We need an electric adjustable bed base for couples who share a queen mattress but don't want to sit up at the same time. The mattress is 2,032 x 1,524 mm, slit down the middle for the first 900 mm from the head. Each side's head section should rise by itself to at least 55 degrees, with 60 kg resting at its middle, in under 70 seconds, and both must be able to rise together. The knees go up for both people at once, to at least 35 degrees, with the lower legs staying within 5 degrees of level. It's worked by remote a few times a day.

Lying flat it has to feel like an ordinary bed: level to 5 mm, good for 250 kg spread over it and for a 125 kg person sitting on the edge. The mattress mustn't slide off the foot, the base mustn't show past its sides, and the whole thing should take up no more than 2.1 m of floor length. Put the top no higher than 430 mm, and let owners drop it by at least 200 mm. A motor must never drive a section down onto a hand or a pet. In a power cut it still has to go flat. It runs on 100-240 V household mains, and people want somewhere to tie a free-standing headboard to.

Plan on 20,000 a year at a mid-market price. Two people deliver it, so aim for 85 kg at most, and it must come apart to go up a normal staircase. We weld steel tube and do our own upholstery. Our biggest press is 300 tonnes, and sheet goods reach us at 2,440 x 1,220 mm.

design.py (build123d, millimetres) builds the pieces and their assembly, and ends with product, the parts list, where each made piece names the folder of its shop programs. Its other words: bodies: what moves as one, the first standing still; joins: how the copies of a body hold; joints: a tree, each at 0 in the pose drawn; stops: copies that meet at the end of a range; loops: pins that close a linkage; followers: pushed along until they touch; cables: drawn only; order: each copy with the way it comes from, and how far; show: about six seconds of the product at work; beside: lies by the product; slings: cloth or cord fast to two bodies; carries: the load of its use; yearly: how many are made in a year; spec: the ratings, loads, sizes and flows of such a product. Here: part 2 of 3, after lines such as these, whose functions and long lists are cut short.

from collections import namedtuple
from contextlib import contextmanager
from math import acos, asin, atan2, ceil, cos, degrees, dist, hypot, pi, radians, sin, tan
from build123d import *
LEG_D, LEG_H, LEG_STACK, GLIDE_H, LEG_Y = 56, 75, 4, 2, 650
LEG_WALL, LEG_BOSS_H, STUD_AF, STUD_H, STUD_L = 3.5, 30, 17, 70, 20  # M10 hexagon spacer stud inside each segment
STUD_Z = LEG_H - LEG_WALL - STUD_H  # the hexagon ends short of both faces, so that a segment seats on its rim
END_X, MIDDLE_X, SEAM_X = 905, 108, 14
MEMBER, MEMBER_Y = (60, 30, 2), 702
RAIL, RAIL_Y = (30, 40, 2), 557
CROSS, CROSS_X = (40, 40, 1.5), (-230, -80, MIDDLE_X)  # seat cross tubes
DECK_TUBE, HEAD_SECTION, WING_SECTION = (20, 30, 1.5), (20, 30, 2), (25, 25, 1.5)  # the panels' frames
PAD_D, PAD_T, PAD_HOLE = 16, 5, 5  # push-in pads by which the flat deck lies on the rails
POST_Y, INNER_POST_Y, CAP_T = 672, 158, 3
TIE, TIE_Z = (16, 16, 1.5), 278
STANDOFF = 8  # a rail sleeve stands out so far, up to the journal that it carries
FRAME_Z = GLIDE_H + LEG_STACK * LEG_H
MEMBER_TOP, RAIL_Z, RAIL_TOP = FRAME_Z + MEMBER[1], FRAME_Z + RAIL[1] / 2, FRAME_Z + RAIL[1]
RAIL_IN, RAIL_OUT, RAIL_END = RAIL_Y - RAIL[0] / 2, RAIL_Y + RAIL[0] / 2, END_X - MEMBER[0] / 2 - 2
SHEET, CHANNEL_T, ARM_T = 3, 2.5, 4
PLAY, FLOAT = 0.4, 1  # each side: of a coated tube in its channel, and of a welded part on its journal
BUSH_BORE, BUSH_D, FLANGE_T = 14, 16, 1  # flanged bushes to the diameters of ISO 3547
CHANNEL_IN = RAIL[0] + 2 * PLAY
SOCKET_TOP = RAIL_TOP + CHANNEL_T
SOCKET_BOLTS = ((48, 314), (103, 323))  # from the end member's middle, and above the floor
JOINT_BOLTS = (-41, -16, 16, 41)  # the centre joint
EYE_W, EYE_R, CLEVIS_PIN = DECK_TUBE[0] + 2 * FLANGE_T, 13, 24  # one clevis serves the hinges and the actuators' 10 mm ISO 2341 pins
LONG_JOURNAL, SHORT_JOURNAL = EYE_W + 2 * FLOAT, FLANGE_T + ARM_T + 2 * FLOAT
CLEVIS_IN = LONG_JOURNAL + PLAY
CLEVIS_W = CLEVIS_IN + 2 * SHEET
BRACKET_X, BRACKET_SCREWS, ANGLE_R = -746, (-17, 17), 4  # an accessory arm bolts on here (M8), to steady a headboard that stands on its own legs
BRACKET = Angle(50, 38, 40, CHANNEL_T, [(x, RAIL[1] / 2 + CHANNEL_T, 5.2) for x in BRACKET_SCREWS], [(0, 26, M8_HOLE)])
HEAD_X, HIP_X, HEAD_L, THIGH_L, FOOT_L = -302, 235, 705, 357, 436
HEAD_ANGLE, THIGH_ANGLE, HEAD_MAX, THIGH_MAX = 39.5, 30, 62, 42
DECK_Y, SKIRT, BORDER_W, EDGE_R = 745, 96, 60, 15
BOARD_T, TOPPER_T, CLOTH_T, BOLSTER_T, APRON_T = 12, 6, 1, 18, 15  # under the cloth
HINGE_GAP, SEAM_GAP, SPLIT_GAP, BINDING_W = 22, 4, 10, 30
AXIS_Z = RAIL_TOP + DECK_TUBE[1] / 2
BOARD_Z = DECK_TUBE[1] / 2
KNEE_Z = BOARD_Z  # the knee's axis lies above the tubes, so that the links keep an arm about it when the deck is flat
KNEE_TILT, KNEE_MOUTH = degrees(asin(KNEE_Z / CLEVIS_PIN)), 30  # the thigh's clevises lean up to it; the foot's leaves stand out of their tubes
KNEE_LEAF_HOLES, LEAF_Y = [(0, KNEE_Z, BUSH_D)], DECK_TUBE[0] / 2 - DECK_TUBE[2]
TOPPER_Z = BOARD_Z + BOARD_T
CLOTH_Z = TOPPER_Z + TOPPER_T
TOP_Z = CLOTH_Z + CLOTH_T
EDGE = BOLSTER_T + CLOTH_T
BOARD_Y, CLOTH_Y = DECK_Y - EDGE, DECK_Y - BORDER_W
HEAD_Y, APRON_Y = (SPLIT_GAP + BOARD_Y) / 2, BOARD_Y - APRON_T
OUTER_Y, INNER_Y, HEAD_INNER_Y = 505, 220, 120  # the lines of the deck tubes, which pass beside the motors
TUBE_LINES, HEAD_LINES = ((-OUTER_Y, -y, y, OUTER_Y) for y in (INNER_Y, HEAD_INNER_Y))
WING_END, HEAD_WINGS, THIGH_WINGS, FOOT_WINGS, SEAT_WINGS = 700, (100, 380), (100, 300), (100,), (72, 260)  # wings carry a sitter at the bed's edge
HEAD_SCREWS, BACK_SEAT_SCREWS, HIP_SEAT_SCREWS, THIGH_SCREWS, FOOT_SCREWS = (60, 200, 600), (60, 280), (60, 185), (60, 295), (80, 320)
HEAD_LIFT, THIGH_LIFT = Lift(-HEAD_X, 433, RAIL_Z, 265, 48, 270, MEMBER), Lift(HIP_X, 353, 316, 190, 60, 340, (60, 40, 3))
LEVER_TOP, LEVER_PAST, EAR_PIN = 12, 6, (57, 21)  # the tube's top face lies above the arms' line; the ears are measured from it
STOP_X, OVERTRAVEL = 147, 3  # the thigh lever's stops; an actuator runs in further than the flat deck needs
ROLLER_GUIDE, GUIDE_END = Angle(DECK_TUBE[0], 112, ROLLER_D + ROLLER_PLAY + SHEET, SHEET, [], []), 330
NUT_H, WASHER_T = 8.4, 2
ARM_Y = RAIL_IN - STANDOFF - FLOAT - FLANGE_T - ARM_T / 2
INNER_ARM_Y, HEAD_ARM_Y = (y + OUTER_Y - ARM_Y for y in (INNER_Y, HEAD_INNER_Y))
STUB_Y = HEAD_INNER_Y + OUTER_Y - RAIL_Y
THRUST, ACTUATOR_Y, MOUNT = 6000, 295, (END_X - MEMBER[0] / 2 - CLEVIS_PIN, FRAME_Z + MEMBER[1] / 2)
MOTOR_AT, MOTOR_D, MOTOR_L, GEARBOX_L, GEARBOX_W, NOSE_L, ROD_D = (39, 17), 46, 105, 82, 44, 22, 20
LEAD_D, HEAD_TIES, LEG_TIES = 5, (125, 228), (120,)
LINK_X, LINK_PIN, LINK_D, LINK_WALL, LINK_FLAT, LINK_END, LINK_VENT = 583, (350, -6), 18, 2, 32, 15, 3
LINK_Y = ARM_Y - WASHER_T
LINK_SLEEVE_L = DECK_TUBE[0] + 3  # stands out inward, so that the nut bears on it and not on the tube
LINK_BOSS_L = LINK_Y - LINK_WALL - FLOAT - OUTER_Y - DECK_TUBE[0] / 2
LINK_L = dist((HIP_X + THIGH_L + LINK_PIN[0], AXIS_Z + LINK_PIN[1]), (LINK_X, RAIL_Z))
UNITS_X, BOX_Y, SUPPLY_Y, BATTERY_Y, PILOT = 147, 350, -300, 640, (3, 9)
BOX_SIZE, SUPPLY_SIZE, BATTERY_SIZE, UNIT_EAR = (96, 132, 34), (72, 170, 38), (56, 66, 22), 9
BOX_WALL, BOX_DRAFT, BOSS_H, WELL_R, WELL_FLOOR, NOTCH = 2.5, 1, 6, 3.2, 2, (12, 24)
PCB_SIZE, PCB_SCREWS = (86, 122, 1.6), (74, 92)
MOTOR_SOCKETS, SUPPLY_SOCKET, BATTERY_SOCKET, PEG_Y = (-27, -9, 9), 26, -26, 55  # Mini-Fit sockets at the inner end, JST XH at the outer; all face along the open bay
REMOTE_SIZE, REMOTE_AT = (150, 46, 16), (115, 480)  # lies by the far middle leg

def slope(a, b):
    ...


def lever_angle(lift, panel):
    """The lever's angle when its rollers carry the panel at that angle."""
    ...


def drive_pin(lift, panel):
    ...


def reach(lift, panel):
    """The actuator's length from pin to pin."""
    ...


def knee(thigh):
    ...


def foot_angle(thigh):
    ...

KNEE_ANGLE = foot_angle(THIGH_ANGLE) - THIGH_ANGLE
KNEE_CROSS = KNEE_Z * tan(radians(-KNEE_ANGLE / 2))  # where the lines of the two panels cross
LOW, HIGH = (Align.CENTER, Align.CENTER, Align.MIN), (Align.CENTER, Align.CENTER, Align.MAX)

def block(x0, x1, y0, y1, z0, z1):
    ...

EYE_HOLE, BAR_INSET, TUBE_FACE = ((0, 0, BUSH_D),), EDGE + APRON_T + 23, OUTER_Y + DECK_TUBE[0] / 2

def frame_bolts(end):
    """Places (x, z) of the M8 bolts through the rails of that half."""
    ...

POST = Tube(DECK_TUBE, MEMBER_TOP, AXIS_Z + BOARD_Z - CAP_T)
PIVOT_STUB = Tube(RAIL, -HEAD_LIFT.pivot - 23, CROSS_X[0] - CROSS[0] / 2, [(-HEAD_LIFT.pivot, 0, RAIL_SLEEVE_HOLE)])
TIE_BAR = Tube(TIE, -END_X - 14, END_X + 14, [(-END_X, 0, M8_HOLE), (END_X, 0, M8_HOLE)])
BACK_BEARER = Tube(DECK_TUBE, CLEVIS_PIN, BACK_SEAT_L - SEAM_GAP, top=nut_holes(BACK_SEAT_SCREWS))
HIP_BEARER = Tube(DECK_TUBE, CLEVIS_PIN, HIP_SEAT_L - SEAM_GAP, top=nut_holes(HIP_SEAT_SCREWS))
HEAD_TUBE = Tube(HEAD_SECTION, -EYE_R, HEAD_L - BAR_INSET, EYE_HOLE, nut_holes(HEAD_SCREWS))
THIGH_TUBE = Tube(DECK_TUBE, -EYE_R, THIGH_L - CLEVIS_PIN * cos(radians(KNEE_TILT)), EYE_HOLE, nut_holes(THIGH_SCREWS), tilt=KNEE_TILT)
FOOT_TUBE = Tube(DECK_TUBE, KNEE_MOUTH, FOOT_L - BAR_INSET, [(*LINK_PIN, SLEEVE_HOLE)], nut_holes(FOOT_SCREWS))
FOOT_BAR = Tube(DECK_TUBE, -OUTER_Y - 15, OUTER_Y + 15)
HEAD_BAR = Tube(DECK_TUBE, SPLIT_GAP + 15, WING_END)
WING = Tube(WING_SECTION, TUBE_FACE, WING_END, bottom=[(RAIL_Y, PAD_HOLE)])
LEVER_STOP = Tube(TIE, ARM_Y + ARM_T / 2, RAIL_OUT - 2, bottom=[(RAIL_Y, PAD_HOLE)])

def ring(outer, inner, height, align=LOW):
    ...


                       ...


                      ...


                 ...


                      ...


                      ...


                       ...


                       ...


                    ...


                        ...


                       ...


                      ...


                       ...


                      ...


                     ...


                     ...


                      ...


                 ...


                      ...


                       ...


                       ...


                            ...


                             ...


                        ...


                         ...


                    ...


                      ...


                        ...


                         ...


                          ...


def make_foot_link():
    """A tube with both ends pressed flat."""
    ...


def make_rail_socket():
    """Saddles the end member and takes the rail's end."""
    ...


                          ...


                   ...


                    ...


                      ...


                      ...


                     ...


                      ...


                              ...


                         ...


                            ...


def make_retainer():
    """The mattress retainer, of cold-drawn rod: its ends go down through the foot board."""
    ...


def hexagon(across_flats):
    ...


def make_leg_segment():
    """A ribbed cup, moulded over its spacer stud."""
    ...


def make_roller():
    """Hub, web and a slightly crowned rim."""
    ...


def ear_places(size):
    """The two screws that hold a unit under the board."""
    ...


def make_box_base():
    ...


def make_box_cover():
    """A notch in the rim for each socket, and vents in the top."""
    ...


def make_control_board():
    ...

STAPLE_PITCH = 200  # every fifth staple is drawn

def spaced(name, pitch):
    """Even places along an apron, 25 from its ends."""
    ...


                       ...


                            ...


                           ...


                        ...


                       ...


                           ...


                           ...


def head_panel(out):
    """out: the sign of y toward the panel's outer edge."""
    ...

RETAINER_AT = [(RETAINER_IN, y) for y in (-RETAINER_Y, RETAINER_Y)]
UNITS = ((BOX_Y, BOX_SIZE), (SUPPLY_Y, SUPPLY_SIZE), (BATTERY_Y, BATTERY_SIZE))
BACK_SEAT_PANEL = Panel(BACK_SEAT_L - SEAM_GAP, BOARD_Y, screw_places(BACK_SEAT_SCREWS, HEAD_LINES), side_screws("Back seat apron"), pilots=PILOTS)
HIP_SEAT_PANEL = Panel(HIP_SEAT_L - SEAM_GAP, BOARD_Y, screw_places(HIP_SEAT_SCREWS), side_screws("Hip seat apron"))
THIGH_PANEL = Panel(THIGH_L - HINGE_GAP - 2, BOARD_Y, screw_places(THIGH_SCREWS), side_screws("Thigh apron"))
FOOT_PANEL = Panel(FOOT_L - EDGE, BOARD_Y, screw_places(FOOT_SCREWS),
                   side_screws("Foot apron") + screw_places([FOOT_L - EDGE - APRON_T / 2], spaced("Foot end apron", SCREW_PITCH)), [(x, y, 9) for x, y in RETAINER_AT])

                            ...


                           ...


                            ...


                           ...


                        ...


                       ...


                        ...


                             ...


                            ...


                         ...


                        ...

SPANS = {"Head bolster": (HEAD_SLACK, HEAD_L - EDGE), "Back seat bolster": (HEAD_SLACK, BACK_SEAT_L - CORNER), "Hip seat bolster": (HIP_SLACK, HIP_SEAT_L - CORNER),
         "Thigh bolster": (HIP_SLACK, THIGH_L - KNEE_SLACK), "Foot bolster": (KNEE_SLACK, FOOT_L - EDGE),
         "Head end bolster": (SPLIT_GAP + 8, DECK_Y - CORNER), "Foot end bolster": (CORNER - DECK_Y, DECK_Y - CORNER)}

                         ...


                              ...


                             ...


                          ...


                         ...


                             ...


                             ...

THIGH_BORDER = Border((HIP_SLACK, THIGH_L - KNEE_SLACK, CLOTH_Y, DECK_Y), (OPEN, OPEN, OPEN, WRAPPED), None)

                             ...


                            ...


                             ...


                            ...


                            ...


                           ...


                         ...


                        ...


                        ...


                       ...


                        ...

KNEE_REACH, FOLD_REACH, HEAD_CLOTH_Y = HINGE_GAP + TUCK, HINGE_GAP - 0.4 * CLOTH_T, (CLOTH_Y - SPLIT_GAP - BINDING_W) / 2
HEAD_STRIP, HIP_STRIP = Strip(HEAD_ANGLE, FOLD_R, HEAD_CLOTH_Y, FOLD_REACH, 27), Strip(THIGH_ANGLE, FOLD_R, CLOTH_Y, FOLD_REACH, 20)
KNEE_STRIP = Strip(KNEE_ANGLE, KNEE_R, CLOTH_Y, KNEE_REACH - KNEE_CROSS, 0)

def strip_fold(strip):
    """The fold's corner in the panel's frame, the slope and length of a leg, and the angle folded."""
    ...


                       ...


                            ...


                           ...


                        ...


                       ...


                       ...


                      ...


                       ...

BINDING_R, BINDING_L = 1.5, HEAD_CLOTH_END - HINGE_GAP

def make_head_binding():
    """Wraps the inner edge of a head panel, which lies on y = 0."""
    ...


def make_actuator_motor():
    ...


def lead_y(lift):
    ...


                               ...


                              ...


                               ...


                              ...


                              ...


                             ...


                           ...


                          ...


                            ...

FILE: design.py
def flanged_unit(size):
    with BuildPart() as unit:
        Box(*size, align=LOW)
        fillet(unit.edges().filter_by(Axis.Z), 6)
        Box(24, size[1] + 4 * UNIT_EAR, 2 * BOX_WALL, align=LOW)
        with Locations(*ear_places(size)):
            Hole(2.3)
    return unit.part

def make_power_supply():
    with BuildPart() as supply:
        add(flanged_unit(SUPPLY_SIZE))
        with BuildSketch(Plane.XZ.offset(-SUPPLY_SIZE[1] / 2)), Locations((0, 22)):
            SlotOverall(17.2, 8.6)  # IEC 60320 C8 inlet
        extrude(amount=16, mode=Mode.SUBTRACT)
    return supply.part


def make_battery_box():
    """Its button connects the cells, and the deck runs down while it is held."""
    with BuildPart() as box:
        add(flanged_unit(BATTERY_SIZE))
        with Locations((0, -BATTERY_SIZE[1] / 2 + 10, BATTERY_SIZE[2])):
            Cylinder(6, 3, align=LOW)
    return box.part


def make_remote():
    """Keys up and down for each head, both heads and the legs."""
    with BuildPart() as remote:
        Box(*REMOTE_SIZE, align=LOW)
        fillet(remote.edges().filter_by(Axis.Z), 12)
        with Locations((15, 0, REMOTE_SIZE[2])), GridLocations(24, 20, 4, 2):
            Cylinder(6, 1.5, align=LOW)
    return remote.part


# Standard parts; bolts are of grade 8.8
def make_bolt(d, length):
    across, head = {8: (13, 5.3), 10: (16, 6.4)}[d]
    with BuildPart() as bolt:
        with BuildSketch():
            hexagon(across)
        extrude(amount=head)
        Cylinder(d / 2, length, align=HIGH)
    return bolt.part


def make_nut(d, locking=False):
    across, height, collar = {8: (13, 6.8, 2.4), 10: (16, NUT_H, 3)}[d]
    with BuildPart() as nut:
        with BuildSketch():
            hexagon(across)
        extrude(amount=height)
        if locking:
            with Locations((0, 0, height)):
                Cone(0.47 * across, 0.4 * across, collar, align=LOW)
        Hole(d / 2)
    return nut.part


def make_board_screw():
    with BuildPart() as screw:
        Cone(3, 6.72, 3.72, align=HIGH)
        Cylinder(3, 25, align=HIGH)
    return screw.part


def make_apron_screw():
    with BuildPart() as screw:
        with BuildSketch(Plane.XZ):
            Polygon((0, -30), (0.1, -30), (1.5, -26.4), (1.5, -1.5), (3, 0), (0, 0), align=None)
        revolve()
    return screw.part


def make_staple():
    with BuildPart() as staple:
        add(block(-5, 5, -0.5, 0.5, -9.5, 0.5))
        add(block(-4.5, 4.5, -0.5, 0.5, -9.5, 0), mode=Mode.SUBTRACT)
    return staple.part


def make_tapping_screw(d, length):
    with BuildPart() as screw:
        with BuildSketch(Plane.XZ):
            Polygon((0, -length), (0.1 * d, -length), (d / 2, 0.8 * d - length), (d / 2, 0), (0.95 * d, 0), (0.95 * d, 0.48 * d), (0.63 * d, 0.83 * d), (0, 0.83 * d), align=None)
        revolve()
    return screw.part


# Bushes are captive by their flanges. Tube inserts and rest pads hold by ribs a millimetre oversize, drawn folded and smooth
GRIP = 0.08


def make_bush(outside):
    with BuildPart() as bush:
        Cylinder(11, FLANGE_T, align=LOW)
        Cylinder(outside / 2, 4, align=HIGH)
        Hole(BUSH_BORE / 2)
    return bush.part


PIN_L, CLIP_HOLE, CLIP_D = 40, 3.2, 2
CLIP_AT = PIN_L - 4.5


def make_clevis_pin():
    with BuildPart() as pin:
        Cylinder(9, 4, align=LOW)
        Cylinder(5, PIN_L, align=HIGH)
        with Locations((0, 0, -CLIP_AT)):
            Cylinder(CLIP_HOLE / 2, 10, rotation=(90, 0, 0), mode=Mode.SUBTRACT)
    return pin.part


def make_r_clip():
    with BuildPart() as clip:
        with BuildLine():
            FilletPolyline((0, 9), (0, -20), (9, -20), (9, -12), (3, -8), (6, -3), (6, 3), (3, 7), (6, 11), radius=2.5)
        with BuildSketch(Plane.XZ.offset(-9)):
            Circle(CLIP_D / 2)
        sweep()
    return clip.part


def make_spacer_stud():
    with BuildPart() as stud:
        with BuildSketch(Plane.XY.offset(STUD_Z)):
            hexagon(STUD_AF)
        extrude(amount=STUD_H)
        with Locations((0, 0, STUD_Z)):
            Cylinder(5, STUD_H + STUD_L, align=LOW)
            Cylinder(5, STUD_L, align=LOW, mode=Mode.SUBTRACT)
    return stud.part


GLIDE_STUD = 15


def make_glide():
    with BuildPart() as glide:
        Cylinder(LEG_D / 2 + 1, GLIDE_H, align=HIGH)
        Cylinder(5, GLIDE_STUD, align=LOW)
    return glide.part


def make_rest_pad():
    with BuildPart() as pad:
        Cylinder(PAD_D / 2, PAD_T, align=HIGH)
        chamfer(pad.edges().group_by(Axis.Z)[0], 1)
        Cylinder((PAD_HOLE + GRIP) / 2, 6, align=LOW)
    return pad.part


def make_tube_plug(section, depth=12):
    width, height, wall = section
    with BuildPart() as plug:
        with BuildSketch():
            RectangleRounded(width, height, 2 * wall)
        extrude(amount=CAP_T)
        chamfer(plug.edges().group_by(Axis.Z)[-1], 1)
        with BuildSketch():
            RectangleRounded(width - 2 * wall + GRIP, height - 2 * wall + GRIP, wall + GRIP / 2)
            Rectangle(width - 2 * wall - 4, height - 2 * wall - 4, mode=Mode.SUBTRACT)
        extrude(amount=-depth)
    return plug.part


# The assembly, in the order in which it is built. Welds are MIG; each weldment is powder coated before anything is fitted to it
places, bodies, joins, steps = {}, {"frame": []}, [], [[]]
joints, loops, followers, stops, slings, cables = [], [], [], [], [], []
UP, DOWN, ALONG, BACK, LEFT, RIGHT = (0, 0, 1), (0, 0, -1), (1, 0, 0), (-1, 0, 0), (0, 1, 0), (0, -1, 0)
FROM_BELOW = (0, 0, -250)
SIDES, ACROSS, TURNED, FLIPPED, UPRIGHT = (-1, 1), Rot(0, 0, 90), Rot(0, 0, 180), Rot(180, 0, 0), Rot(90, 0, 0)


def point(place, *at):
    return [round(v, 4) for v in (place * Pos(*at)).position]


def heading(place, way):
    return [round(v, 6) for v in (place * Pos(*way)).position - place.position]


def put(piece, body, place, way=UP, travel=60, then=None, **joined):
    """Adds a copy and its joins by kind. It comes from way in its own axes (None: with the copy before), and before that from then."""
    places.setdefault(piece, []).append(place)
    name = f"{piece}-{len(places[piece])}"
    bodies.setdefault(body, []).append(name)
    joins.extend([name, other, kind] for kind, others in joined.items() for other in others)
    if way is None:
        steps[-1][-1]["put"].append(name)
    elif isinstance(way, str):
        steps[-1].append({"put": [name], "in_place": way})
    elif then:
        steps[-1].append({"put": [name], "path": [[travel * v for v in heading(place, way)], list(then)]})
    else:
        steps[-1].append({"put": [name], "from": heading(place, way), "travel": travel})
    return name


@contextmanager
def group(name, way=UP, travel=400, then=None):
    steps.append([])
    yield
    done = steps.pop()
    way_in = {"path": [[travel * v for v in way], list(then)]} if then else {"from": list(way), "travel": travel}
    steps[-1] += [{"group": name, "steps": done}, {"put": ["@" + name], **way_in}]


def frame_at(x, z, angle=0, end=1, y=0):
    """A frame whose x points to that end of the bed, raised by angle."""
    return Pos(x, y, z) * Rot(0, 0, 0 if end > 0 else 180) * Rot(0, -angle, 0)


def facing(side):
    """Turns a fastener's z toward that side in y."""
    return Rot(90, 0, 0) if side < 0 else Rot(90, 0, 0) * Rot(0, 180, 0)


def hinge(name, on, place, **more):
    """Positive turns raise the frame's x."""
    joints.append({"name": name, "type": "hinge", "on": on, "moves": name, "at": point(place, 0, 0, 0), "axis": heading(place, RIGHT), **more})


def nut_at(head, depth):
    return head * Pos(0, 0, -depth) * FLIPPED


def bolt_through(piece, head, grip):
    put(piece, "frame", head)
    put("Locknut M8", "frame", nut_at(head, grip), travel=25)


def pin_through(body, place):
    head = place * UPRIGHT * Pos(0, 0, CLEVIS_W / 2)
    pin = put("Clevis pin", body, head, travel=45)
    put("Washer M10", body, nut_at(head, CLEVIS_W), travel=15)
    put("R-clip", body, head * Pos(0, 0, (CLIP_HOLE - CLIP_D) / 2 - CLIP_AT), RIGHT, 20, clamp=[pin])


def hinge_bolt(body, frame, y):
    """Closes the clevis's play and clamps its journal. It goes in from the bay between an inner and an outer deck tube."""
    side = 1 if y in (-OUTER_Y, INNER_Y, HEAD_INNER_Y) else -1
    head = frame * Pos(0, y, 0) * facing(side) * Pos(0, 0, CLEVIS_W / 2)
    put("Hinge bolt", body, head, travel=50, then=FROM_BELOW)
    put("Locknut M10", body, nut_at(head, CLEVIS_W), travel=75, then=FROM_BELOW)


def stub_axle(head, gap):
    """A bolt through a rail sleeve; behind a gap of washers, a locknut clamps the journal on the sleeve's end."""
    depth = RAIL[0] + STANDOFF
    if gap:
        put("Washer M10", "frame", nut_at(head, depth), LEFT, 30)
    put("Pivot bolt", "frame", head, travel=70, then=FROM_BELOW if abs(head.position.Y) > RAIL_Y else (-600, 0, 200))
    depth += gap
    put("Short journal", "frame", nut_at(head, depth + SHORT_JOURNAL / 2), travel=35, then=FROM_BELOW)
    put("Washer M10", "frame", nut_at(head, depth + SHORT_JOURNAL), travel=25)
    put("Locknut M10", "frame", nut_at(head, depth + SHORT_JOURNAL + WASHER_T), travel=25)


def place_of(copy):
    name, number = copy.split("-")
    return places[name][int(number) - 1]


def plug(piece, body, copy, x, out):
    """Closes a box tube at x; out is the sign of the way in which that end faces."""
    put(piece, body, place_of(copy) * Pos(x, 0, 0) * Rot(0, 90 * out, 0) * ACROSS, travel=20, press=[copy])


def rail_sleeve(rail, x, y, out, z=RAIL_Z):
    """On the side out, the gap round it is filled with weld and dressed flush."""
    put("Rail sleeve", "frame", Pos(x, y - out * STANDOFF / 2, z) * UPRIGHT, travel=45, weld=[rail])


def side_rails(piece, end):
    """Each with a sleeve at every frame bolt, dressed flush, so that these can be drawn tight."""
    rails = [put(piece, "frame", Pos(0, side * RAIL_Y, RAIL_Z)) for side in SIDES]
    for side, rail in zip(SIDES, rails):
        for x, z in frame_bolts(end):
            put("Crush sleeve", "frame", Pos(x, side * RAIL_Y, z) * facing(side), travel=40, weld=[rail])
    return rails


def outward(x, z, side):
    """Turns a tube's x toward that side in y."""
    return Pos(x, 0, z) * Rot(0, 0, 90 * side)


def rest_pad(body, copy, tube):
    return put("Rest pad", body, place_of(copy) * Pos(RAIL_Y, 0, -tube.section[1] / 2), DOWN, 15, press=[copy])


def weld_wings(body, frame, side, outer, wings, rung=None, inner=None, rungs=()):
    """Rungs join the two tubes of that side, and wings run on to the edge."""
    z = BOARD_Z - WING_SECTION[1] / 2
    for x in rungs:
        put(rung, body, frame * outward(x, z, side), weld=[inner, outer])
    return [put("Wing", body, frame * outward(x, z, side), weld=[outer]) for x in wings]


def fit_wings(body, wings):
    for wing in wings:
        plug("Wing plug", body, wing, WING_END, 1)
        rest_pad(body, wing, WING)


def deck_tubes(piece, body, frame, lines):
    return [put(piece, body, frame * Pos(0, y, 0)) for y in lines]


def fit_tubes(tubes, body, frame, lines, screws, hinged_on=None):
    for tube, y in zip(tubes, lines):
        for x in screws:
            put("Rivet nut M6", body, frame * Pos(x, y, BOARD_Z) * FLIPPED, DOWN, 20, crimp=[tube])
        if hinged_on:
            for side in SIDES:
                put("Bush", body, frame * Pos(0, y + side * DECK_TUBE[0] / 2, 0) * facing(side), travel=10, press=[tube])
            put("Long journal", hinged_on, frame * Pos(0, y, 0) * UPRIGHT, travel=30)


def edges(name, frame, sides, end=None):
    """Name and place of a panel's edges; y points outward. end: the x of the board's free end."""
    found = [(name, frame * Pos(0, side * BOARD_Y, 0), side) for side in sides]
    return found + [(name + " end", frame * Pos(end, 0, 0) * Rot(0, 0, 90 * sides[-1]), -sides[-1])] if end else found


Padded = namedtuple("Padded", "body frame rim wood foam strips")

def lay_board(name, body, frame, panel, rim, hand=""):
    """The board with its aprons and foam. The screws go in with thread lock, as the topper covers them."""
    wood = put(f"{hand} {name}".strip().capitalize() + " board", body, frame)
    aprons = [put(edge + " apron", body, place * Pos(0, -out * APRON_T / 2, BOARD_Z), (0, out, -1), 30, glue=[wood]) for edge, place, out in rim]
    for screw, spots in (("Apron screw", panel.apron_screws), ("Board screw", panel.screws)):
        for k, (x, y) in enumerate(spots):
            put(screw, body, frame * Pos(x, y, TOPPER_Z), None if k else UP)
    foam = put(name + " topper", body, frame, glue=[wood])
    strips = [put(edge + " bolster", body, place * Pos(sum(SPANS[edge + " bolster"]) / 2, 0, CLOTH_Z) * Rot(0, 0, 90 - 90 * out), LEFT, glue=[wood, backing])
              for (edge, place, out), backing in zip(rim, aprons)]
    return Padded(body, frame, rim, wood, foam, strips)


def seat_bearers(bearer, frame, tubes, lines):
    """Welds on the bearers with their hinge clevises."""
    bearers = [put(bearer, "frame", frame * Pos(0, y, 0), weld=tubes) for y in lines]
    for tube, y in zip(bearers, lines):
        put("Clevis", "frame", frame * Pos(CLEVIS_PIN, y, 0) * Rot(0, -90, 0), weld=[tube])
    return bearers


def fit_bearers(bearers, frame, lines, screws, end):
    fit_tubes(bearers, "frame", frame, lines, screws)
    for tube in bearers:
        plug("Tube cap", "frame", tube, end, 1)


def rest_post(tube, x, y):
    return put("Post", "frame", Pos(x, y, 0) * ACROSS * Rot(0, -90, 0), ALONG, weld=[tube])


def leg_nut(tube, x, side):
    """Welded into both walls, dressed flush and then tapped."""
    put("Leg nut", "frame", Pos(x, side * LEG_Y, MOUNT[1]), DOWN, 40, weld=[tube])


def member_plug(tube, x, side):
    put("Member plug", "frame", Pos(x, side * MEMBER_Y, MOUNT[1]) * facing(side), travel=20, press=[tube])


BACK_SEAT, HIP_SEAT = frame_at(HEAD_X, AXIS_Z), frame_at(HIP_X, AXIS_Z, end=-1)
HEAD, THIGH = frame_at(HEAD_X, AXIS_Z, HEAD_ANGLE, -1), frame_at(HIP_X, AXIS_Z, THIGH_ANGLE)
KNEE = frame_at(*knee(THIGH_ANGLE), foot_angle(THIGH_ANGLE))
FOOT = KNEE * Pos(0, 0, -KNEE_Z)

# The two frame halves
with group("head half"):
    rails = side_rails("Head rail", -1)
    tubes = [put("Cross tube", "frame", Pos(x, 0, RAIL_Z) * ACROSS, weld=rails) for x in CROSS_X[:2]]
    stubs = [put("Pivot stub", "frame", Pos(0, side * STUB_Y, RAIL_Z), weld=tubes[:1]) for side in SIDES]
    for side, rail, stub in zip(SIDES, rails, stubs):
        rail_sleeve(rail, -HEAD_LIFT.pivot, side * RAIL_Y, side)
        rail_sleeve(stub, -HEAD_LIFT.pivot, side * STUB_Y, -side)
    bearers = seat_bearers("Back bearer", BACK_SEAT, tubes, HEAD_LINES)
    wings = [put("Seat wing", "frame", BACK_SEAT * outward(x, 0, side), weld=[bearer, rail]) for side, bearer, rail in zip(SIDES, bearers[::3], rails) for x in SEAT_WINGS]
    fit_bearers(bearers, BACK_SEAT, HEAD_LINES, BACK_SEAT_SCREWS, BACK_BEARER.end)
    for wing in wings:
        plug("Tube cap", "frame", wing, WING_END, 1)
    for tube in stubs:
        plug("Stub plug", "frame", tube, PIVOT_STUB.start, -1)
    back_seat = lay_board("Back seat", "frame", BACK_SEAT, BACK_SEAT_PANEL, edges("Back seat", BACK_SEAT, SIDES))
    for side in SIDES:
        place = Pos(BRACKET_X, side * RAIL_OUT, FRAME_Z - CHANNEL_T) * facing(side)
        put("Headboard bracket", "frame", place)
        for x, y, _ in BRACKET.holes:
            put("Bracket screw", "frame", place * Pos(x, y, CHANNEL_T), travel=20)
with group("foot half", ALONG):
    rails = side_rails("Foot rail", 1)
    tubes = [put("Cross tube", "frame", Pos(MIDDLE_X, 0, RAIL_Z) * ACROSS, weld=rails)]
    outriggers = [put("Outrigger", "frame", Pos(MIDDLE_X, 0, MOUNT[1]) * Rot(0, 0, 90 * side), weld=[rail]) for side, rail in zip(SIDES, rails)]
    for side, rail, tube in zip(SIDES, rails, outriggers):
        rail_sleeve(rail, THIGH_LIFT.pivot, side * RAIL_Y, side, THIGH_LIFT.pivot_z)
        rail_sleeve(rail, LINK_X, side * RAIL_Y, side)
        leg_nut(tube, MIDDLE_X, side)
    posts = [rest_post(tube, MIDDLE_X, side * POST_Y) for side, tube in zip(SIDES, outriggers)]  # they carry a sitter at the bed's edge
    fit_bearers(seat_bearers("Hip bearer", HIP_SEAT, tubes, TUBE_LINES), HIP_SEAT, TUBE_LINES, HIP_SEAT_SCREWS, HIP_BEARER.end)
    for side, tube, post in zip(SIDES, outriggers, posts):
        put("Tube cap", "frame", Pos(MIDDLE_X, side * POST_Y, POST.end), travel=20, press=[post])
        member_plug(tube, MIDDLE_X, side)
    hip_seat = lay_board("Hip seat", "frame", HIP_SEAT, HIP_SEAT_PANEL, edges("Hip seat", HIP_SEAT, SIDES[::-1]))
for side in SIDES:
    put("Joint channel", "frame", Pos(SEAM_X, side * RAIL_Y, FRAME_Z - CHANNEL_T), DOWN)
    for x in JOINT_BOLTS:
        bolt_through("Frame bolt", Pos(SEAM_X + x, side * (RAIL_Y + CHANNEL_IN / 2 + CHANNEL_T), RAIL_Z) * facing(side), CHANNEL_IN + 2 * CHANNEL_T)

# End members, tie bar and legs
caps = {}
for end, name, posts, actuators in ((-1, "head end", (-POST_Y, -INNER_POST_Y, INNER_POST_Y, POST_Y), (-ACTUATOR_Y, ACTUATOR_Y)), (1, "foot end", (-POST_Y, 0, POST_Y), (0,))):
    inward = frame_at(end * END_X, 0, end=-end)
    with group(name, (end, 0, 0), 200):
        member = put("End member", "frame", inward * Pos(0, 0, MOUNT[1]) * ACROSS)
        for side in SIDES:
            leg_nut(member, end * END_X, side)
            put("Rail socket", "frame", inward * Pos(0, side * RAIL_Y, SOCKET_TOP) * FLIPPED, DOWN, weld=[member])
            put("Tie lug", "frame", inward * Pos(0, side * ((TIE[0] + SHEET) / 2 + PLAY), TIE_Z) * UPRIGHT, RIGHT, weld=[member])
        for y in actuators:
            put("Clevis", "frame", inward * Pos(MEMBER[0] / 2, y, MOUNT[1]) * Rot(0, 90, 0), weld=[member])
        stubs = [rest_post(member, end * END_X, y) for y in posts]
        for y, post in zip(posts, stubs):
            caps[end, y] = put("Tube cap", "frame", Pos(end * END_X, y, POST.end), travel=20, press=[post])
        for side in SIDES:
            member_plug(member, end * END_X, side)
    for side in SIDES:
        for x, z in SOCKET_BOLTS:
            bolt_through("Frame bolt", Pos(end * (END_X - x), side * (RAIL_Y + CHANNEL_IN / 2 + CHANNEL_T), z) * facing(side), CHANNEL_IN + 2 * CHANNEL_T)
tie_bar = put("Tie bar", "frame", Pos(0, 0, TIE_Z), DOWN)
for end in SIDES:
    plug("Tie plug", "frame", tie_bar, end * TIE_BAR.end, end)
    bolt_through("Tie bolt", Pos(end * END_X, -TIE[0] / 2 - PLAY - SHEET, TIE_Z) * UPRIGHT, TIE[0] + 2 * (PLAY + SHEET))
for x in (-END_X, MIDDLE_X, END_X):
    for y in (-LEG_Y, LEG_Y):
        for k in range(1, LEG_STACK + 1):
            place = Pos(x, y, FRAME_Z - k * LEG_H)
            with group(f"segment {k} at {x}, {y}", DOWN, 30):
                put("Leg segment", "frame", place, DOWN, 100, overmould=[put("Spacer stud", "frame", place)])
        put("Glide", "frame", place, DOWN, 30)

# Control box, supply and battery box
BOX, SUPPLY, BATTERY = (BACK_SEAT * Pos(UNITS_X, y, BOARD_Z) * FLIPPED for y, _ in UNITS)
PCB = BOX * Pos(0, 0, BOX_WALL + BOSS_H)
with group("control box", DOWN, 90):
    put("Box base", "frame", BOX)
    put("Control board", "frame", PCB)
    put("Box cover", "frame", BOX * Pos(0, 0, BOX_WALL))
    for corner in GridLocations(*PCB_SCREWS, 2, 2):
        put("Circuit board screw", "frame", PCB * corner * Pos(0, 0, PCB_SIZE[2] + WELL_FLOOR), travel=35)
put("Power supply", "frame", SUPPLY, travel=90)
put("Battery box", "frame", BATTERY, travel=90)
for place, (_, size) in zip((BOX, SUPPLY, BATTERY), UNITS):
    for x, y in ear_places(size):
        put("Box screw", "frame", place * Pos(x, y, 2 * BOX_WALL), travel=20)
REMOTE = put("Remote", "frame", Pos(*REMOTE_AT) * ACROSS)
UNITS_AT, LEAD_Z = HEAD_X + UNITS_X, RAIL_TOP - 2 * LEAD_D


def socket(x, end=1):
    """The last stretch of a lead, into the control box's inner end (1) or its outer one."""
    return [["frame", point(PCB, x, end * (PCB_SIZE[1] / 2 + run), 7), heading(PCB, (0, -end, 0))] for run in (35, 0)]


def tied_lead(tube, x, start, end):
    """A lead's run under a cross tube, with the tie that relieves its plug."""
    way = 1 if end > start else -1
    put("Frame cable tie", "frame", Pos(x, start + way * 20, RAIL_Z) * ACROSS * UPRIGHT, "tied", tie=[tube])
    return [["frame", [x, y, FRAME_Z - LEAD_D / 2], [0, way, 0]] for y in (start, end)]


dips = [["frame", [UNITS_AT + SUPPLY_SOCKET + 10, side * HEAD_INNER_Y, FRAME_Z - LEAD_D], list(LEFT)] for side in SIDES]
cables.append({"d": LEAD_D, "finish": "black rubber", "through": [
    ["frame", point(SUPPLY, SUPPLY_SOCKET, -SUPPLY_SIZE[1] / 2, 25), list(LEFT)], dips[0], *tied_lead("Cross tube-2", CROSS_X[1], -45, 45), dips[1], *socket(SUPPLY_SOCKET)]})
cables.append({"d": 3, "finish": "black rubber", "through": [
    ["frame", point(BATTERY, -20, BATTERY_SIZE[1] / 2, 12), list(RIGHT)], ["frame", [UNITS_AT - 20, RAIL_Y, RAIL_TOP + 10], list(RIGHT)],
    ["frame", [UNITS_AT - 20, OUTER_Y, LEAD_Z], list(RIGHT)], *socket(BATTERY_SOCKET, -1)]})


def lift_drive(name, kind, lift, end, y, arms, angle, top, route):
    """A lever on its pivots, its rollers and its actuator. arms: (y, the side that faces its rail, whether it has a pivot)."""
    lever, barrel, rod = name + " lever", name + " actuator", name + " rod"
    pivot = frame_at(end * lift.pivot, lift.pivot_z, lever_angle(lift, angle), end)
    ears = pivot * Pos(lift.tube, end * y, LEVER_TOP)
    rollers = []
    with group(lever):
        middle = end * (arms[0][0] + arms[-1][0]) / 2
        tube = put(kind + " lever tube", lever, pivot * Pos(lift.tube, middle, LEVER_TOP - lift.section[1] / 2) * ACROSS)
        plates = [put(kind + " arm", lever, pivot * Pos(0, end * at, 0) * UPRIGHT, (0, 0, -1 if end * at > middle else 1), 400, weld=[tube])
                  for at, _, _ in sorted(arms, key=lambda arm: arm[2])]
        for side in SIDES:
            put("Drive ear", lever, ears * Pos(0, side * (CLEVIS_IN + SHEET) / 2, 0) * UPRIGHT, LEFT, weld=[tube])
        if lift is THIGH_LIFT:  # flat, the lever lies on the rails and carries the knee's middle, and the actuator is unloaded
            flat = pivot * Rot(0, lever_angle(lift, 0), 0)
            lugs = [put("Lever stop", lever, flat * outward(STOP_X, RAIL_TOP + PAD_T + TIE[1] / 2 - lift.pivot_z, side), ALONG, weld=[arm]) for side, arm in zip(SIDES, plates[2:])]
            for lug, rail in zip(lugs, ("Foot rail-1", "Foot rail-2")):
                plug("Tie plug", lever, lug, LEVER_STOP.end, 1)
                stops.append({"joint": rod, "at": round(reach(lift, 0) - reach(lift, angle), 3), "between": [rest_pad(lever, lug, LEVER_STOP), rail]})
        for side in SIDES:
            plug("Member plug" if lift is HEAD_LIFT else "Lever plug", lever, tube, side * (abs(arms[0][0] - arms[-1][0]) / 2 + LEVER_PAST), side)
        for (at, out, pivoted), arm in zip(sorted(arms, key=lambda arm: arm[2]), plates):
            face = Pos(0, end * (at + out * ARM_T / 2), 0) * facing(end * out)
            if pivoted:
                put("Steel bush", lever, pivot * face, travel=10, press=[arm])
            head, depth = pivot * Pos(lift.arm, 0, 0) * face, ARM_T + NUT_H + WASHER_T
            put("Axle bolt", lever, head)
            put("Nut M10", lever, nut_at(head, ARM_T))
            put("Washer M10", lever, nut_at(head, ARM_T + NUT_H))
            centre = nut_at(head, depth + LONG_JOURNAL / 2)
            put("Long journal", lever, centre)
            rollers.append(put("Roller", lever, centre))  # it turns freely on the journal, but is listed with the lever
            put("Washer M10", lever, nut_at(head, depth + LONG_JOURNAL))
            put("Locknut M10", lever, nut_at(head, depth + LONG_JOURNAL + WASHER_T))
    for at, out, pivoted in arms:
        if pivoted:
            stub_axle(Pos(end * lift.pivot, at + out * (RAIL_OUT - ARM_Y), lift.pivot_z) * facing(out), 0)
    unit, length = "Head" if lift is HEAD_LIFT else "Leg", reach(lift, angle)
    mount = frame_at(end * MOUNT[0], MOUNT[1], 180 - slope(MOUNT, drive_pin(lift, angle)), -end, y)
    put(unit + " actuator motor", barrel, mount, travel=150)
    guide_tube = put(unit + " actuator tube", barrel, mount, None)
    put(unit + " actuator nose", barrel, mount, None)
    push = put(unit + " actuator rod", rod, mount * Pos(length, 0, 0), None)
    pin_through("frame", frame_at(end * MOUNT[0], MOUNT[1], 0, 1, y))
    pin_through(lever, ears * Pos(EAR_PIN[0], 0, EAR_PIN[1]))
    ties = HEAD_TIES if lift is HEAD_LIFT else LEG_TIES
    for x in ties:
        put(unit + " cable tie", barrel, mount * Pos(x, 0, 0), "tied", tie=[guide_tube])
    along = heading(mount, ALONG)
    # From its last tie the lead hangs in a free loop to the frame; here that loop follows the rod
    cables.append({"d": LEAD_D, "finish": "black rubber", "through": [
        [barrel, point(mount, GEARBOX_L, lead_y(lift), 14), along], *[[barrel, point(mount, x, lead_y(lift), 0), along] for x in (*ties, lift.nose - 25)],
        [rod, point(mount, length, -45, 4), along], *route]})
    hinge(lever, "frame", pivot)
    hinge(barrel, "frame", mount)
    # The unit's own limit switches end its stroke, and its worm holds the setting. In the overtravel a head's rollers drop clear; the leg unit's nut leaves its rod
    shortest = reach(lift, 0) - (OVERTRAVEL if lift is HEAD_LIFT else 0)
    joints.append({"name": rod, "type": "slide", "on": barrel, "moves": rod, "at": point(mount, lift.nose, 0, 0), "axis": along,
                   "range": [round(v - length, 3) for v in (shortest, reach(lift, top))], "holds_by": [guide_tube, push]})
    loops.append({"between": [rod, lever], "at": point(mount, length, 0, 0), "axis": list(LEFT)})
    return rollers


# Head panels: each lies on its lever's rollers by its own weight
heads = {}
for name, side in (("near head", -1), ("far head", 1)):
    before, below = CROSS_X[0] - CROSS[0] / 2, FRAME_Z - 2 * LEAD_D
    run = (-HEAD_INNER_Y - 40, HEAD_INNER_Y - 20) if side < 0 else (HEAD_INNER_Y + 90, HEAD_INNER_Y + 50)
    turn = [["frame", [UNITS_AT - 40, HEAD_INNER_Y + 25, below], list(LEFT if side < 0 else ALONG)]]
    route = [["frame", [HEAD_X - 50, side * ACTUATOR_Y - 45, RAIL_Z], [1, 0, -0.3]], ["frame", [before, run[0] + side * 25, below], list(ALONG)],
             *tied_lead("Cross tube-1", CROSS_X[0], *run), *turn, *socket(MOTOR_SOCKETS[side > 0])]
    rollers = lift_drive(name, "Head", HEAD_LIFT, -1, side * ACTUATOR_Y, [(side * ARM_Y, side, True), (side * HEAD_ARM_Y, -side, True)], HEAD_ANGLE, HEAD_MAX, route)
    out, lines = -side, (-side * OUTER_Y, -side * HEAD_INNER_Y)
    with group(name + " panel", heading(HEAD, (0.8, 0, 0.6))):
        tubes = deck_tubes("Head tube", name, HEAD, lines)
        bar = put("Head bar", name, HEAD * outward(HEAD_TUBE.end + DECK_TUBE[0] / 2, 0, out), weld=tubes)
        wings = weld_wings(name, HEAD, out, tubes[0], HEAD_WINGS, "Head rung", tubes[1], HEAD_WINGS[:1])
        fit_tubes(tubes, name, HEAD, lines, HEAD_SCREWS, "frame")
        fit_wings(name, wings)
        for x, way in ((HEAD_BAR.start, -1), (HEAD_BAR.end, 1)):
            plug("Tube cap", name, bar, x, way)
        heads[side] = lay_board("Head", name, HEAD * Pos(0, out * HEAD_Y, 0), head_panel(out), edges("Head", HEAD, [out], HEAD_L - EDGE), name.split()[0])
    for y in lines:
        hinge_bolt("frame", BACK_SEAT, -y)
    hinge(name, "frame", HEAD, range=[-HEAD_ANGLE, HEAD_MAX - HEAD_ANGLE])  # a hand can lift it further, until the border is taut
    followers.append({"joint": name, "between": [tubes[0], rollers[0]], "toward": -1})
    stops.append({"joint": name, "at": -HEAD_ANGLE, "between": [heads[side].wood, caps[-1, side * POST_Y]]})

# Thigh and foot panels: with the links and the frame they make a four-bar linkage
lift_drive("thigh", "Thigh", THIGH_LIFT, 1, 0, [(-ARM_Y, -1, True), (-INNER_ARM_Y, 1, False), (INNER_ARM_Y, -1, False), (ARM_Y, 1, True)], THIGH_ANGLE, THIGH_MAX,
           [["frame", [HIP_X + 20, 45, AXIS_Z - 2], list(BACK)], ["frame", [MIDDLE_X + 25, 30, FRAME_Z - LEAD_D], list(BACK)], *tied_lead("Cross tube-3", MIDDLE_X, 60, 100),
            ["frame", [MIDDLE_X - 25, 140, FRAME_Z - LEAD_D], list(BACK)], *[["frame", [x, 180, AXIS_Z], list(BACK)] for x in (0, CROSS_X[1] - 20)], *socket(MOTOR_SOCKETS[2])])
LINK = frame_at(LINK_X, RAIL_Z, slope((LINK_X, RAIL_Z), point(FOOT, LINK_PIN[0], 0, LINK_PIN[1])[::2]))

LINKS = (("near link", -1), ("far link", 1))
for name, side in LINKS:
    with group(name):
        link = put("Foot link", name, LINK * Pos(0, side * LINK_Y, 0))
        for x in (0, LINK_L):
            put("Steel bush", name, LINK * Pos(x, side * (LINK_Y + LINK_WALL), 0) * facing(side), travel=10, press=[link])
    stub_axle(Pos(LINK_X, side * RAIL_OUT, RAIL_Z) * facing(side), WASHER_T)
with group("thigh panel", heading(THIGH, ALONG), 60, heading(THIGH, (0, 0, 300))):
    tubes = deck_tubes("Thigh tube", "thigh", THIGH, TUBE_LINES)
    wings = [wing for side, inner, outer in zip(SIDES, tubes[1:3], tubes[::3]) for wing in weld_wings("thigh", THIGH, side, outer, THIGH_WINGS, "Thigh rung", inner, THIGH_WINGS)]
    for tube, y in zip(tubes, TUBE_LINES):
        put("Clevis", "thigh", THIGH * Pos(THIGH_TUBE.end, y, 0) * Rot(0, 90 - KNEE_TILT, 0), weld=[tube])
        if abs(y) == OUTER_Y:  # the outer rollers run in a slot, so they stay on their tubes when the foot end is lifted by hand
            put("Roller guide", "thigh", THIGH * Pos(GUIDE_END, y, -BOARD_Z - ROLLER_GUIDE.reach) * ACROSS, DOWN, weld=[tube])
    fit_tubes(tubes, "thigh", THIGH, TUBE_LINES, THIGH_SCREWS, "frame")
    fit_wings("thigh", wings)
    thigh = lay_board("Thigh", "thigh", THIGH, THIGH_PANEL, edges("Thigh", THIGH, SIDES))
with group("foot panel"):
    tubes = deck_tubes("Foot tube", "foot", FOOT, TUBE_LINES)
    bar = put("Foot bar", "foot", FOOT * Pos(FOOT_TUBE.end + DECK_TUBE[0] / 2, 0, 0) * ACROSS, weld=tubes)
    wings = [wing for side, outer in zip(SIDES, tubes[::3]) for wing in weld_wings("foot", FOOT, side, outer, FOOT_WINGS)]
    for side, tube in zip(SIDES, (tubes[0], tubes[-1])):
        put("Link sleeve", "foot", FOOT * Pos(LINK_PIN[0], side * (TUBE_FACE - LINK_SLEEVE_L / 2), LINK_PIN[1]) * UPRIGHT, travel=30, weld=[tube])
        put("Link boss", "foot", FOOT * Pos(LINK_PIN[0], side * (TUBE_FACE + LINK_BOSS_L / 2), LINK_PIN[1]) * facing(side), travel=30, weld=[tube])
    leaves = {(y, side): put("Knee leaf", "foot", FOOT * Pos(0, y + side * (LEAF_Y - SHEET / 2), 0) * UPRIGHT, BACK, weld=[tube]) for tube, y in zip(tubes, TUBE_LINES) for side in SIDES}
    fit_tubes(tubes, "foot", FOOT, TUBE_LINES, FOOT_SCREWS)
    fit_wings("foot", wings)
    for y in TUBE_LINES:
        for side in SIDES:
            put("Steel bush", "foot", KNEE * Pos(0, y + side * LEAF_Y, 0) * facing(side), travel=10, press=[leaves[y, side]])
        put("Long journal", "thigh", KNEE * Pos(0, y, 0) * UPRIGHT, travel=30)
    for side in SIDES:
        plug("Tube cap", "foot", bar, side * FOOT_BAR.end, side)
    foot = lay_board("Foot", "foot", FOOT, FOOT_PANEL, edges("Foot", FOOT, SIDES, FOOT_PANEL.end))
for y in TUBE_LINES:
    hinge_bolt("frame", HIP_SEAT, y)
    hinge_bolt("thigh", KNEE, y)
hinge("thigh", "frame", THIGH)
hinge("foot", "thigh", KNEE)
loops.append({"between": ["thigh", "thigh lever"], "type": "slot", "at": point(places["Roller"][-1], 0, 0, 0), "axis": list(LEFT), "along": heading(THIGH, ALONG)})
for name, side in LINKS:
    depth = SHORT_JOURNAL + LINK_BOSS_L
    head = FOOT * Pos(LINK_PIN[0], side * (TUBE_FACE + depth), LINK_PIN[1]) * facing(side)
    put("Short journal", "foot", head * Pos(0, 0, -SHORT_JOURNAL / 2), travel=15, then=(-100, 0, -140))
    put("Axle bolt", "foot", head, then=(-100, 0, -140))
    put("Locknut M10", "foot", nut_at(head, depth + LINK_SLEEVE_L), travel=25, then=(-100, 0, -150))
    hinge(name, "frame", LINK)
    loops.append({"between": [name, "foot"], "at": point(LINK, LINK_L, side * LINK_Y, 0), "axis": list(LEFT)})


# Each half has one cover. It is sewn on the bench, then pulled over the hinged panels, spray-glued to the foam and stapled under the aprons
def hang_strip(piece, strip, hinge_frame, between, sewn):
    corner, lean, _, turn = strip_fold(strip)
    way = (sin(radians(turn / 2)), 0, cos(radians(turn / 2)))
    slings.append([put(piece, between[0], hinge_frame * frame_at(*corner, lean), way, sew=sewn), *between])


def hang_gusset(piece, hinge_frame, angle, side, between, sewn):
    place = hinge_frame * Rot(0, angle / 2, 0) * Rot(0, 0, 90 - 90 * side)
    slings.append([put(piece, between[0], place, LEFT, 80, sew=sewn), *between])


def seat_cover(kind, seat):
    borders = {side: put(f"{hand} {kind} border", "frame", seat.frame, (0, out, 0), 80, glue=[strip])
               for side, hand, (_, _, out), strip in zip(SIDES, ("Near", "Far"), seat.rim, seat.strips)}
    return borders, put(kind.capitalize() + " seat cloth", "frame", seat.frame, glue=[seat.foam], sew=borders.values())


def staple(*panels):
    for panel in panels:
        for edge, place, out in panel.rim:
            for k, x in enumerate(spaced(edge + " apron", STAPLE_PITCH)):
                put("Staple", panel.body, place * Pos(x, -out * APRON_T / 2, TOP_Z - SKIRT) * FLIPPED, None if k else UP, 15)


with group("head cover"):
    borders, seat_cloth = seat_cover("back", back_seat)
    for side, head in heads.items():
        name, middle = head.body, HEAD * Pos(0, side * (HEAD_CLOTH_Y - CLOTH_Y), 0)
        border = put(name.capitalize() + " border", name, HEAD, ALONG, 700, glue=head.strips)
        binding = put("Head binding", name, HEAD * Pos(HINGE_GAP + BINDING_L / 2, -side * SPLIT_GAP, 0) * Rot(0, 0, 90 + 90 * side), UP, glue=[head.wood], sew=[border])
        cloth = put("Head cloth", name, middle, glue=[head.foam], sew=[border, binding])
        hang_strip("Head strip", HEAD_STRIP, middle, (name, "frame"), [cloth, seat_cloth])
        hang_gusset("Head gusset", HEAD, HEAD_ANGLE, -side, (name, "frame"), [border, borders[side]])
staple(back_seat, *heads.values())
with group("foot cover"):
    borders, seat_cloth = seat_cover("hip", hip_seat)
    mirrored = Pos(sum(THIGH_BORDER.box[:2]), 0, 0) * TURNED
    thigh_borders = [put("Thigh border", "thigh", THIGH * turn, LEFT, 80, glue=[strip]) for turn, strip in zip((mirrored, Pos()), thigh.strips)]
    thigh_cloth = put("Thigh cloth", "thigh", THIGH, glue=[thigh.foam], sew=thigh_borders)
    foot_border = put("Foot border", "foot", FOOT, ALONG, 450, glue=foot.strips)
    foot_cloth = put("Foot cloth", "foot", FOOT, glue=[foot.foam], sew=[foot_border])
    hang_strip("Hip strip", HIP_STRIP, THIGH, ("thigh", "frame"), [thigh_cloth, seat_cloth])
    hang_strip("Knee strip", KNEE_STRIP, FOOT * Pos(KNEE_CROSS, 0, 0), ("foot", "thigh"), [foot_cloth, thigh_cloth])
    for side, border in zip(SIDES, thigh_borders):
        hang_gusset("Hip gusset", THIGH, THIGH_ANGLE, side, ("thigh", "frame"), [border, borders[side]])
        hang_gusset("Knee gusset", FOOT * Pos(KNEE_CROSS, 0, 0), KNEE_ANGLE, side, ("foot", "thigh"), [border, foot_border])
staple(hip_seat, thigh, foot)
with group("retainer", heading(FOOT, UP), 60):
    retainer = put("Retainer", "foot", FOOT)
    for x, y in RETAINER_AT:
        put("Retainer collar", "foot", FOOT * Pos(x, y, TOPPER_Z), DOWN, 40, weld=[retainer])
for x, y in RETAINER_AT:
    put("Washer M8", "foot", FOOT * Pos(x, y, BOARD_Z) * FLIPPED, travel=25)
    put("Locknut M8", "foot", FOOT * Pos(x, y, BOARD_Z - WASHER_T) * FLIPPED, travel=25)


def copies(piece, shape):
    return [place * shape for place in places[piece]]


if __name__ == "__main__":
    assembly = Compound(children=[
        *copies("End member", make_end_member()),  # End member
        *copies("Outrigger", make_outrigger()),  # Outrigger
        *copies("Post", make_post()),  # Post
        *copies("Head rail", make_head_rail()),  # Head rail
        *copies("Foot rail", make_foot_rail()),  # Foot rail
        *copies("Cross tube", make_cross_tube()),  # Cross tube
        *copies("Pivot stub", make_pivot_stub()),  # Pivot stub
        *copies("Tie bar", make_tie_bar()),  # Tie bar
        *copies("Back bearer", make_back_bearer()),  # Back bearer
        *copies("Hip bearer", make_hip_bearer()),  # Hip bearer
        *copies("Head tube", make_head_tube()),  # Head tube
        *copies("Thigh tube", make_thigh_tube()),  # Thigh tube
        *copies("Foot tube", make_foot_tube()),  # Foot tube
        *copies("Foot bar", make_foot_bar()),  # Foot bar
        *copies("Head bar", make_head_bar()),  # Head bar
        *copies("Seat wing", make_seat_wing()),  # Seat wing
        *copies("Wing", make_wing()),  # Wing
        *copies("Head rung", make_head_rung()),  # Head rung
        *copies("Thigh rung", make_thigh_rung()),  # Thigh rung
        *copies("Lever stop", make_lever_stop()),  # Lever stop
        *copies("Head lever tube", make_head_lever_tube()),  # Head lever tube
        *copies("Thigh lever tube", make_thigh_lever_tube()),  # Thigh lever tube
        *copies("Head arm", make_head_arm()),  # Head arm
        *copies("Thigh arm", make_thigh_arm()),  # Thigh arm
        *copies("Drive ear", make_drive_ear()),  # Drive ear
        *copies("Knee leaf", make_knee_leaf()),  # Knee leaf
        *copies("Rail sleeve", make_rail_sleeve()),  # Rail sleeve
        *copies("Link sleeve", make_link_sleeve()),  # Link sleeve
        *copies("Link boss", make_link_boss()),  # Link boss
        *copies("Crush sleeve", make_crush_sleeve()),  # Crush sleeve
        *copies("Leg nut", make_leg_nut()),  # Leg nut
        *copies("Foot link", make_foot_link()),  # Foot link
        *copies("Rail socket", make_rail_socket()),  # Rail socket
        *copies("Joint channel", make_joint_channel()),  # Joint channel
        *copies("Clevis", make_clevis()),  # Clevis
        *copies("Tie lug", make_tie_lug()),  # Tie lug
        *copies("Headboard bracket", make_headboard_bracket()),  # Headboard bracket
        *copies("Roller guide", make_roller_guide()),  # Roller guide
        *copies("Long journal", make_long_journal()),  # Long journal
        *copies("Short journal", make_short_journal()),  # Short journal
        *copies("Retainer", make_retainer()),  # Retainer
        *copies("Retainer collar", make_retainer_collar()),  # Retainer collar
        *copies("Leg segment", make_leg_segment()),  # Leg segment
        *copies("Roller", make_roller()),  # Roller
        *copies("Box base", make_box_base()),  # Box base
        *copies("Box cover", make_box_cover()),  # Box cover
        *copies("Control board", make_control_board()),  # Control board
        *copies("Near head board", make_near_head_board()),  # Near head board
        *copies("Far head board", make_far_head_board()),  # Far head board
        *copies("Back seat board", make_back_seat_board()),  # Back seat board
        *copies("Hip seat board", make_hip_seat_board()),  # Hip seat board
        *copies("Thigh board", make_thigh_board()),  # Thigh board
        *copies("Foot board", make_foot_board()),  # Foot board
        *copies("Head apron", make_head_apron()),  # Head apron
        *copies("Back seat apron", make_back_seat_apron()),  # Back seat apron
        *copies("Hip seat apron", make_hip_seat_apron()),  # Hip seat apron
        *copies("Thigh apron", make_thigh_apron()),  # Thigh apron
        *copies("Foot apron", make_foot_apron()),  # Foot apron
        *copies("Head end apron", make_head_end_apron()),  # Head end apron
        *copies("Foot end apron", make_foot_end_apron()),  # Foot end apron
        *copies("Head topper", make_head_topper()),  # Head topper
        *copies("Back seat topper", make_back_seat_topper()),  # Back seat topper
        *copies("Hip seat topper", make_hip_seat_topper()),  # Hip seat topper
        *copies("Thigh topper", make_thigh_topper()),  # Thigh topper
        *copies("Foot topper", make_foot_topper()),  # Foot topper
        *copies("Head bolster", make_head_bolster()),  # Head bolster
        *copies("Back seat bolster", make_back_seat_bolster()),  # Back seat bolster
        *copies("Hip seat bolster", make_hip_seat_bolster()),  # Hip seat bolster
        *copies("Thigh bolster", make_thigh_bolster()),  # Thigh bolster
        *copies("Foot bolster", make_foot_bolster()),  # Foot bolster
        *copies("Head end bolster", make_head_end_bolster()),  # Head end bolster
        *copies("Foot end bolster", make_foot_end_bolster()),  # Foot end bolster
        *copies("Near head border", make_near_head_border()),  # Near head border
        *copies("Far head border", make_far_head_border()),  # Far head border
        *copies("Near back border", make_near_back_border()),  # Near back border
        *copies("Far back border", make_far_back_border()),  # Far back border
        *copies("Near hip border", make_near_hip_border()),  # Near hip border
        *copies("Far hip border", make_far_hip_border()),  # Far hip border
        *copies("Thigh border", make_thigh_border()),  # Thigh border
        *copies("Foot border", make_foot_border()),  # Foot border
        *copies("Head gusset", make_head_gusset()),  # Head gusset
        *copies("Hip gusset", make_hip_gusset()),  # Hip gusset
        *copies("Knee gusset", make_knee_gusset()),  # Knee gusset
        *copies("Head binding", make_head_binding()),  # Head binding
        *copies("Head cloth", make_head_cloth()),  # Head cloth
        *copies("Back seat cloth", make_back_seat_cloth()),  # Back seat cloth
        *copies("Hip seat cloth", make_hip_seat_cloth()),  # Hip seat cloth
        *copies("Thigh cloth", make_thigh_cloth()),  # Thigh cloth
        *copies("Foot cloth", make_foot_cloth()),  # Foot cloth
        *copies("Head strip", make_head_strip()),  # Head strip
        *copies("Hip strip", make_hip_strip()),  # Hip strip
        *copies("Knee strip", make_knee_strip()),  # Knee strip
        *copies("Head actuator motor", make_actuator_motor()),  # Head actuator motor
        *copies("Head actuator tube", make_head_actuator_tube()),  # Head actuator tube
        *copies("Head actuator nose", make_head_actuator_nose()),  # Head actuator nose
        *copies("Head actuator rod", make_head_actuator_rod()),  # Head actuator rod
        *copies("Leg actuator motor", make_actuator_motor()),  # Leg actuator motor
        *copies("Leg actuator tube", make_leg_actuator_tube()),  # Leg actuator tube
        *copies("Leg actuator nose", make_leg_actuator_nose()),  # Leg actuator nose
        *copies("Leg actuator rod", make_leg_actuator_rod()),  # Leg actuator rod
        *copies("Power supply", make_power_supply()),  # Power supply
        *copies("Battery box", make_battery_box()),  # Battery box
        *copies("Remote", make_remote()),  # Remote
        *copies("Head cable tie", make_head_cable_tie()),  # Head cable tie
        *copies("Leg cable tie", make_leg_cable_tie()),  # Leg cable tie
        *copies("Frame cable tie", make_frame_cable_tie()),  # Frame cable tie
        *copies("Frame bolt", make_bolt(8, 50)),  # Frame bolt
        *copies("Tie bolt", make_bolt(8, 35)),  # Tie bolt
        *copies("Locknut M8", make_nut(8, True)),  # Locknut M8
        *copies("Washer M8", ring(24, 8.4, WASHER_T)),  # Washer M8
        *copies("Pivot bolt", make_bolt(10, 65)),  # Pivot bolt
        *copies("Axle bolt", make_bolt(10, 55)),  # Axle bolt
        *copies("Hinge bolt", make_bolt(10, 45)),  # Hinge bolt
        *copies("Nut M10", make_nut(10)),  # Nut M10

        *copies("Locknut M10", make_nut(10, True)),  # Locknut M10
        *copies("Washer M10", ring(20, 10.5, WASHER_T)),  # Washer M10
        *copies("Board screw", make_board_screw()),  # Board screw
        *copies("Apron screw", make_apron_screw()),  # Apron screw
        *copies("Staple", make_staple()),  # Staple
        *copies("Bracket screw", make_tapping_screw(4.8, 13)),  # Bracket screw
        *copies("Box screw", make_tapping_screw(4.2, 13)),  # Box screw
        *copies("Circuit board screw", make_tapping_screw(2.9, 9.5)),  # Circuit board screw
        *copies("Clevis pin", make_clevis_pin()),  # Clevis pin
        *copies("R-clip", make_r_clip()),  # R-clip
        *copies("Bush", make_bush(BUSH_D + GRIP)),  # Bush
